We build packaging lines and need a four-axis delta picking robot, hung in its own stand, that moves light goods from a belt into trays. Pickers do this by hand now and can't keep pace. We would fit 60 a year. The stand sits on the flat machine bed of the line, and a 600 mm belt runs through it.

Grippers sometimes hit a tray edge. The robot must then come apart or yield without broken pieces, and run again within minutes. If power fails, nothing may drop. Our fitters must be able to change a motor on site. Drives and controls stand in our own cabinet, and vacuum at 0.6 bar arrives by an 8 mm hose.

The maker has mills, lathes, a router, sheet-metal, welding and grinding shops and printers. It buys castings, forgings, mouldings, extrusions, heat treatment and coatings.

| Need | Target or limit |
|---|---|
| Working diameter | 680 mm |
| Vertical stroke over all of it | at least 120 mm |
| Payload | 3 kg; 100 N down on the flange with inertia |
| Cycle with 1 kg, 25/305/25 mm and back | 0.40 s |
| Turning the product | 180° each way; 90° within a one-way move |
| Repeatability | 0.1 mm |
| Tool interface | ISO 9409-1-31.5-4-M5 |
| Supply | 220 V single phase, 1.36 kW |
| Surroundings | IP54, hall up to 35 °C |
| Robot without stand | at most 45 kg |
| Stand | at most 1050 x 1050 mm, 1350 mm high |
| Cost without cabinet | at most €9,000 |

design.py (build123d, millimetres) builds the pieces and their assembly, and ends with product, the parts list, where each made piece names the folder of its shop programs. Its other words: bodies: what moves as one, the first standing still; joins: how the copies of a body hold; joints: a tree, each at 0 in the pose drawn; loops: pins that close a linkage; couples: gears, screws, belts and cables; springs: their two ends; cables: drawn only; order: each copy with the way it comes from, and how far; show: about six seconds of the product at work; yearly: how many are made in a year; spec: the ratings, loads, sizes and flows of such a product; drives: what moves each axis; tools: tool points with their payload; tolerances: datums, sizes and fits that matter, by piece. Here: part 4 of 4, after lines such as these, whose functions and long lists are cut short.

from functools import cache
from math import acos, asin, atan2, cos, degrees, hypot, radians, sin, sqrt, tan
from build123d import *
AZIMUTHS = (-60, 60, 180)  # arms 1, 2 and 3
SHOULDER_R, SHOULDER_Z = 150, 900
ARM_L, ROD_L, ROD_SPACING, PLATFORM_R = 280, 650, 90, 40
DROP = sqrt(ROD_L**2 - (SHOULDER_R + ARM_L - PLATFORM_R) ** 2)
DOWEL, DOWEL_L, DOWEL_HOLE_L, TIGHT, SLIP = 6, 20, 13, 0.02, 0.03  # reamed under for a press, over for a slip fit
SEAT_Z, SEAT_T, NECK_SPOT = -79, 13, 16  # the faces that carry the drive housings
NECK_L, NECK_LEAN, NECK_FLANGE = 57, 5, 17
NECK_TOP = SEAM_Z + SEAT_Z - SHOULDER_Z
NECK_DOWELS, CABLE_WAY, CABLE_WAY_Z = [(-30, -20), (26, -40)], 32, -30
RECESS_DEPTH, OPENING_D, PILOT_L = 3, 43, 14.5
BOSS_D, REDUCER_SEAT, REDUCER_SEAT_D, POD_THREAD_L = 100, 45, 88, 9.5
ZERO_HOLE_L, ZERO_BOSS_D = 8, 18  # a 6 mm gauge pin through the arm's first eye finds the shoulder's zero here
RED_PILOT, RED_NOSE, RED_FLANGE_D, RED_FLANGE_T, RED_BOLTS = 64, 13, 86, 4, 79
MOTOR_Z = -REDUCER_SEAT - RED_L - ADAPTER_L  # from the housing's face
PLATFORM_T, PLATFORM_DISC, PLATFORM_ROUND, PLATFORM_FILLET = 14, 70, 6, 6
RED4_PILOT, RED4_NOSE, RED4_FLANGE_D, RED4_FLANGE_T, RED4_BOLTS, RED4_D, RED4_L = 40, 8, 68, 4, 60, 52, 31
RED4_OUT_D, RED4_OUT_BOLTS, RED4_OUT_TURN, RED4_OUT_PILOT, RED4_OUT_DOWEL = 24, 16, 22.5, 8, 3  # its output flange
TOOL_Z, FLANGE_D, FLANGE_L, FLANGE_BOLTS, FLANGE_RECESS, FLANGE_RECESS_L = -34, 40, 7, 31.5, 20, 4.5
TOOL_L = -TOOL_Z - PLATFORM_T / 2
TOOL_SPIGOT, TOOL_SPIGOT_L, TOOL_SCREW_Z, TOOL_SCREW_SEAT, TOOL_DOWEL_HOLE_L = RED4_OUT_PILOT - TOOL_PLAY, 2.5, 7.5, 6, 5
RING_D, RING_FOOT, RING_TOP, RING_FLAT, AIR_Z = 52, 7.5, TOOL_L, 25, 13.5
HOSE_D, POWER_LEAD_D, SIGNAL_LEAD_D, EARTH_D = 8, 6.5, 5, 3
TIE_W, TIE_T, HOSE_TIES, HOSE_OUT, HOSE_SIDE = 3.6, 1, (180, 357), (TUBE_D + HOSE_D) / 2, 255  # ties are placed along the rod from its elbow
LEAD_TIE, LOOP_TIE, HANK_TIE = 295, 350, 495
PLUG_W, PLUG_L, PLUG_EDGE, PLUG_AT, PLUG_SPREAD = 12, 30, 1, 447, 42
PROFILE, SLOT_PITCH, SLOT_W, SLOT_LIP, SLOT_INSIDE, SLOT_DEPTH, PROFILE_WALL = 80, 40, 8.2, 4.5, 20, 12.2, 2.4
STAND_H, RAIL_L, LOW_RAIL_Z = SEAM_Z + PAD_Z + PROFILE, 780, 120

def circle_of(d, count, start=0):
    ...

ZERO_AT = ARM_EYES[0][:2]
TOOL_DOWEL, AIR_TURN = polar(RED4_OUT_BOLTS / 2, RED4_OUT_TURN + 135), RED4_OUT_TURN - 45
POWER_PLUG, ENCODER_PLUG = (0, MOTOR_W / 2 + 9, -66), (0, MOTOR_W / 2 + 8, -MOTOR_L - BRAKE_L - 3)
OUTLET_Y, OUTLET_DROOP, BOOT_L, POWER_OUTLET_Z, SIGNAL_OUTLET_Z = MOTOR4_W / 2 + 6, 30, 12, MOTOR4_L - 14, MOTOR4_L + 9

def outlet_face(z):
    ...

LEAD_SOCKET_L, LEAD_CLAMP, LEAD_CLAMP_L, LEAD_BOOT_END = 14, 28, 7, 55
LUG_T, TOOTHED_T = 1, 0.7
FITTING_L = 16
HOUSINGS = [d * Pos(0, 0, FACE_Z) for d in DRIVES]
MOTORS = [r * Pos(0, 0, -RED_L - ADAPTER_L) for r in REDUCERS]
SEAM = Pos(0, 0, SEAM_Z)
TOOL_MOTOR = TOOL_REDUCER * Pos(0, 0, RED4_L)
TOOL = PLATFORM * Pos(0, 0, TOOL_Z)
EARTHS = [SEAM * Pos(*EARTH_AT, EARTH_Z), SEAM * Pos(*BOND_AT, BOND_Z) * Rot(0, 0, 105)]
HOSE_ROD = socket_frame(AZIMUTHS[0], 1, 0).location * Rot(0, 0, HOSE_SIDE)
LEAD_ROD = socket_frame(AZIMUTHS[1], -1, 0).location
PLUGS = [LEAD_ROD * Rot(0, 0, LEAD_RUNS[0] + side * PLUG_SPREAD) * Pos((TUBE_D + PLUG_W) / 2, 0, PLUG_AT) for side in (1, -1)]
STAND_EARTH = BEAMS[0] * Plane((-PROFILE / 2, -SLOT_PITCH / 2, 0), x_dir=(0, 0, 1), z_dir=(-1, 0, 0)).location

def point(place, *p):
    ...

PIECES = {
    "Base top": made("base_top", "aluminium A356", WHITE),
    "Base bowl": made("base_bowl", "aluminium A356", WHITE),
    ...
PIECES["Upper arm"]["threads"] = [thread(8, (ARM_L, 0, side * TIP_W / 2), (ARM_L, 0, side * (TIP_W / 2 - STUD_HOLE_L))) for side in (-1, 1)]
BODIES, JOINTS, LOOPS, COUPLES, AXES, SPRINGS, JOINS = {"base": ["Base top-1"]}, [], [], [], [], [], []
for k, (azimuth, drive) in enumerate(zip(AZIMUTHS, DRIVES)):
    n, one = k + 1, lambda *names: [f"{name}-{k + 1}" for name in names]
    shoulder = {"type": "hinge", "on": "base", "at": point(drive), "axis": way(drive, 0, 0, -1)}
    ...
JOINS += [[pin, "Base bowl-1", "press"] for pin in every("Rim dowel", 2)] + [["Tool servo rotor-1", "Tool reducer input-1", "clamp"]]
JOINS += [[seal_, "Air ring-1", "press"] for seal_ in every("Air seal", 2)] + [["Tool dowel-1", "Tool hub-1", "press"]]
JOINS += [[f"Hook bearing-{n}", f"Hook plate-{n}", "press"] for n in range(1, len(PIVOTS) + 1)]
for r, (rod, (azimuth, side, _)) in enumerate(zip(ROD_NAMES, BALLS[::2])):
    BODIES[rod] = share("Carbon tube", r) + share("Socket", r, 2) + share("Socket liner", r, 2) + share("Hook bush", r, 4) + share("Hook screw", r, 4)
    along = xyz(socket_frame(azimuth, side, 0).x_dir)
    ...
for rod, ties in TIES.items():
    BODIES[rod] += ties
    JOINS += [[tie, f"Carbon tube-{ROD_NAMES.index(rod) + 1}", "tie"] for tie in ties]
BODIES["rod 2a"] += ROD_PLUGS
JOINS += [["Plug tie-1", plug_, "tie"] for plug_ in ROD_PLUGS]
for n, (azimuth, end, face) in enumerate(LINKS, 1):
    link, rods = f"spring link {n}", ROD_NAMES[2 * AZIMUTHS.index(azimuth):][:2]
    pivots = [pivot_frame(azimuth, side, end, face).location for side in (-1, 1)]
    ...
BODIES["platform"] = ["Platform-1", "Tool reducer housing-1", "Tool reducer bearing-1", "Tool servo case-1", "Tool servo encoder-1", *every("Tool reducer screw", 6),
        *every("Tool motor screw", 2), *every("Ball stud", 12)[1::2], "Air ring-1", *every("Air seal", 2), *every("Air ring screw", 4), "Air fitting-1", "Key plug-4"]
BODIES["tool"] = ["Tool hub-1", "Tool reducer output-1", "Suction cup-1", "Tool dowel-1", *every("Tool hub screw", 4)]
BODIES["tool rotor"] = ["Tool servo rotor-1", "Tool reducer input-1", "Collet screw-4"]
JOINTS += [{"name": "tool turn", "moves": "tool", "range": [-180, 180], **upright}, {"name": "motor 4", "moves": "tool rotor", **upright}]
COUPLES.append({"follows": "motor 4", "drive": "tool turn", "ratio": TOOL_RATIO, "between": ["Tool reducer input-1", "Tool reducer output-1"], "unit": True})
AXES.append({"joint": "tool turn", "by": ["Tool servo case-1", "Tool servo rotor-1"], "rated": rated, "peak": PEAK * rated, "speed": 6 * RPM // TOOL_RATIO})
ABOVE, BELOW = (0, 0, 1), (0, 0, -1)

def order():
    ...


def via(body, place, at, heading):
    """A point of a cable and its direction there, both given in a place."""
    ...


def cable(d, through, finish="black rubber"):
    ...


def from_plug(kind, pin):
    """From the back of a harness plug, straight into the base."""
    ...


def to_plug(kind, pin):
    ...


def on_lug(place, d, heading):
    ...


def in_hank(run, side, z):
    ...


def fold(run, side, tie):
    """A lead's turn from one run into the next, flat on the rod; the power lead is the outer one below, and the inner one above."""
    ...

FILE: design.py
def cables():
    world, leads = Location(), []
    power, signal = circle_of(13, 4, 45), circle_of(9, 4, 45)
    # Shoulder drives: across the base, down the neck, and back over the reducer to the plugs on the motor
    for k, (housing, motor) in enumerate(zip(HOUSINGS, MOTORS)):
        for kind, pin, d, x, plug in (("power", power[(2, 3, 1)[k]], POWER_LEAD_D, -5, POWER_PLUG), ("signal", signal[(3, 0, 2)[k]], SIGNAL_LEAD_D, 6, ENCODER_PLUG)):
            neck = [via("base", housing, (x, y, CABLE_WAY_Z), (0, -1, 0)) for y in (NECK_TOP + 40, 92)]
            if AZIMUTHS[k] == 180:  # the far drive: under the ribs of the top
                neck.insert(0, via("base", SEAM, (0, -40 if kind == "signal" else -55, 20), (-1, -0.2, 0)))
            back = [via("base", housing, (x, 58, z), BELOW) for z in (CABLE_WAY_Z - 34, MOTOR_Z - 11 + plug[2] - POWER_PLUG[2])]
            leads.append(cable(d, from_plug(kind, pin) + neck + back + [via("base", motor, plug, BELOW)], "orange rubber" if kind == "power" else "black rubber"))
    # Protective earth: to the bowl, and from the top to a beam of the stand
    leads.append(cable(EARTH_D, from_plug("power", power[0]) + [on_lug(EARTHS[0], 6, -1)], "green plastic"))
    leads.append(cable(EARTH_D, [on_lug(EARTHS[1], 6, 1), on_lug(STAND_EARTH * Pos(0, 0, TOOTHED_T), 8, -1)], "green plastic"))
    # Fourth axis: across the base to its socket; from there in a hanging loop of 595 to a rod, through the plugs and the hank, and in a free loop to the motor.
    fourth = (("tool", (0, 0), POWER_LEAD_D, 1, POWER_OUTLET_Z), ("signal", signal[1], SIGNAL_LEAD_D, -1, SIGNAL_OUTLET_Z))
    hanging = (((-8, -190, 320), (0, 0.8, -0.6)), ((-5, -119, 182), (0, 0.85, -0.5)), ((-1, -53, 179), (0, 0.9, 0.45)))
    bellies = ((((9, 67, 496), (0.2, 0.2, 1)), ((33, 44, 570), (0.2, -0.7, 0.7))), (((16, 60, 492), (0.2, 0.1, 1)), ((37, 31, 560), (0.2, -0.8, 0.6))))
    for (kind, pin, d, side, outlet), belly, plug in zip(fourth, bellies, PLUGS):
        leads.append(cable(d, from_plug(kind, pin) + to_plug("lead", (0, -side * d / 2)), "orange rubber" if side > 0 else "black rubber"))
        pair = SEAM * Pos(0, 0, SEAT_Z) * Rot(0, 0, AZIMUTHS[1]) * Pos(0, side * POWER_LEAD_D / 2)
        loop = [via("base", pair, (0, 0, -LEAD_BOOT_END), BELOW), via("base", pair, (19, -53, -195), (0.4, 0, -0.95))]
        loop += [via("rod 2a", LEAD_ROD * Pos(side * POWER_LEAD_D / 2, 0), *p) for p in hanging]
        ends = [via("rod 2a", plug, (0, 0, z), ABOVE) for z in (-PLUG_L / 2, PLUG_L / 2)]
        leads.append(cable(d, loop + [in_hank(0, side, z) for z in (LEAD_TIE, LOOP_TIE)] + ends[:1]))
        slack = [via("rod 2a", LEAD_ROD, *p) for p in belly] + [via("platform", TOOL_MOTOR * outlet_face(outlet), (0, 0, BOOT_L), BELOW)]
        leads.append(cable(d, ends[1:] + fold(0, side, HANK_TIE) + fold(1, side, LOOP_TIE) + slack))
    # Vacuum hose: over the front rail of the stand, in a hanging loop to a rod, and in a free loop to the tool.
    rail = [via("base", world, (340, y, STAND_H + HOSE_D / 2), (0, -1, 0)) for y in (-RAIL_L / 2, -RAIL_L / 2 - PROFILE)]
    supply = rail + [via("base", world, (395, -700, 1005), BELOW), via("base", world, (275, -530, 785), (-0.35, 1, -0.2))]
    rod = [via("rod 1b", world, (222, -312, 778), (-0.15, 1, -0.1))] + [via("rod 1b", HOSE_ROD, (HOSE_OUT, 0, z), ABOVE) for z in HOSE_TIES]
    loop = [via("platform", TOOL, (140, -30, 45), (-0.2, 0.2, -1))] + [via("platform", TOOL, (RING_FLAT + x, 0, AIR_Z), (-1, 0, 0)) for x in (FITTING_L + 8, 6)]
    return leads + [cable(HOSE_D, supply + rod + loop, "#1468d8 plastic")]


def reach(x, y, z, turn, seconds):
    move = {"tool turn": turn}
    for n, azimuth in enumerate(AZIMUTHS, 1):
        p = Vector(x, y, z - DROP).rotate(Axis.Z, -azimuth) + Vector(PLATFORM_R - SHOULDER_R, 0, 0)
        d = hypot(p.X, p.Z)
        move[f"shoulder {n}"] = round(degrees(acos(p.X / d) - acos((d**2 + p.Y**2 + ARM_L**2 - ROD_L**2) / (2 * ARM_L * d))), 1)
    return {"move": move, "seconds": seconds}


PICK, PLACE, LIFTED, LOW = (-120, -230), (120, 230), -30, -170
PILOT_POINT = [0, RED_PILOT / 2, PILOT_L / 2 - REDUCER_SEAT]
product = {
    "name": "Four-axis delta picking robot",
    "yearly": 60,
    "pieces": PIECES,
    "bodies": BODIES,
    "joins": JOINS,
    "joints": JOINTS,
    "loops": LOOPS,
    "couples": COUPLES,
    "springs": SPRINGS,
    "drives": AXES,
    "tools": [{"on": "Tool hub-1", "at": point(TOOL), "payload_kg": 3}],
    # The controller stands in its own cabinet: 220 V single phase, 16 A breaker, 30 mA type B residual current device, line filter, contactor,
    # a 24 V 5 A supply, and four servo drivers, each behind its own fuse; a driver trips on overload and on a short to earth.
    # Its stop button and door switch drop the contactor and the drivers' safe torque off; the brakes then close by their springs.
    # Rails through the power connector (250 V, 10 A a pin), screened leads of 0.75 mm2 unless stated:
    #   motors 1 to 3: 400 W drivers 1 to 3, three phases to 220 V, 2.8 A rated and 8.4 A peak each, by the three power leads
    #   brakes 1 to 3: the cabinet's brake relays, 24 V, 0.3 A each, by two more cores of the same leads
    #   protective earth: 2.5 mm2 to the lug in the bowl, and a core in every power lead; top, lid and housings are bonded by bare faces and screws;
    #   2.5 mm2 from the top to a beam, where a toothed washer pierces the anodising, as the slot nuts do at every joint of the stand
    # Rail through the tool connector (250 V, 12 A a pin) and the socket under the bowl (7 A a pin):
    #   motor 4: 100 W driver 4 behind a 4 A fuse, three phases to 220 V, 1.1 A rated and 3.3 A peak, by a torsion-rated lead of 4 x 0.75 mm2,
    #   whose earth core and screen both earth motor and platform
    # Rails through the signal connector (60 V, 2 A a pin), screened twisted pairs:
    #   encoders 1 to 4: 5 V, 0.15 A each and RS-485 from the encoder input of their driver, 3.6 V back-up cell in the cabinet, by the four encoder leads
    # The suction cup is worked by a valve and a vacuum pump outside the stand, through the 8 mm hose, the air ring and the hub.
    "cables": cables(),
    "tolerances": {
        "Drive housing": {"general": "ISO 2768-mK", "datums": [[0, 38, -REDUCER_SEAT], PILOT_POINT, [0, NECK_TOP, -10]],
                "features": [{"at": PILOT_POINT, "size": "H7", "ra": 1.6}, {"at": [*ZERO_AT, -ZERO_HOLE_L / 2], "position": 0.05},
                        *({"at": [x, NECK_TOP - NECK_FLANGE / 2, z], "position": 0.05} for x, z in NECK_DOWELS)]},
        "Platform": {"general": "ISO 2768-mK", "datums": [[25, 0, PLATFORM_T / 2], [(RED4_PILOT + SLIP) / 2, 0, 3]],
                "features": [{"at": [(RED4_PILOT + SLIP) / 2, 0, 3], "size": "H8", "ra": 1.6}]},
        "Tool hub": {"general": "ISO 2768-mK", "datums": [[0, RED4_OUT_BOLTS / 2, TOOL_L], [TOOL_SPIGOT / 2, 0, TOOL_L + TOOL_SPIGOT_L / 2]],
                "features": [{"at": [*TOOL_DOWEL, TOOL_L - TOOL_DOWEL_HOLE_L / 2], "size": [-0.005, 0.015]}]},
    },
    "order": order(),
    "show": [
        reach(*PICK, LIFTED, 0, 0.9), reach(*PICK, LOW, 0, 0.5), reach(*PICK, LIFTED, 0, 0.5),
        reach(*PLACE, LIFTED, 180, 1.1), reach(*PLACE, LOW, 180, 0.5), reach(*PLACE, LIFTED, 180, 0.5),
        reach(200, -150, LOW, -90, 1.1), reach(0, 0, 0, 0, 0.9),
    ],
    "spec": {
        "grams": 42000 + 71000,
        "volts": 220, "watts": 1360, "ip": 54,
        "loads": [{"on": "Tool hub-1", "newtons": 100, "way": [0, 0, -1]}],
        "mates": [["Tool hub-1", f"PCD {FLANGE_BOLTS}"]],
        "flows": [{"of": "air", "bar": 0.6, "in": point(TOOL, 0, 0, -12), "out": point(TOOL, RING_FLAT + 4, 0, AIR_Z), "bore": 1.5}],  # the 0.6 bar are vacuum
    },
}
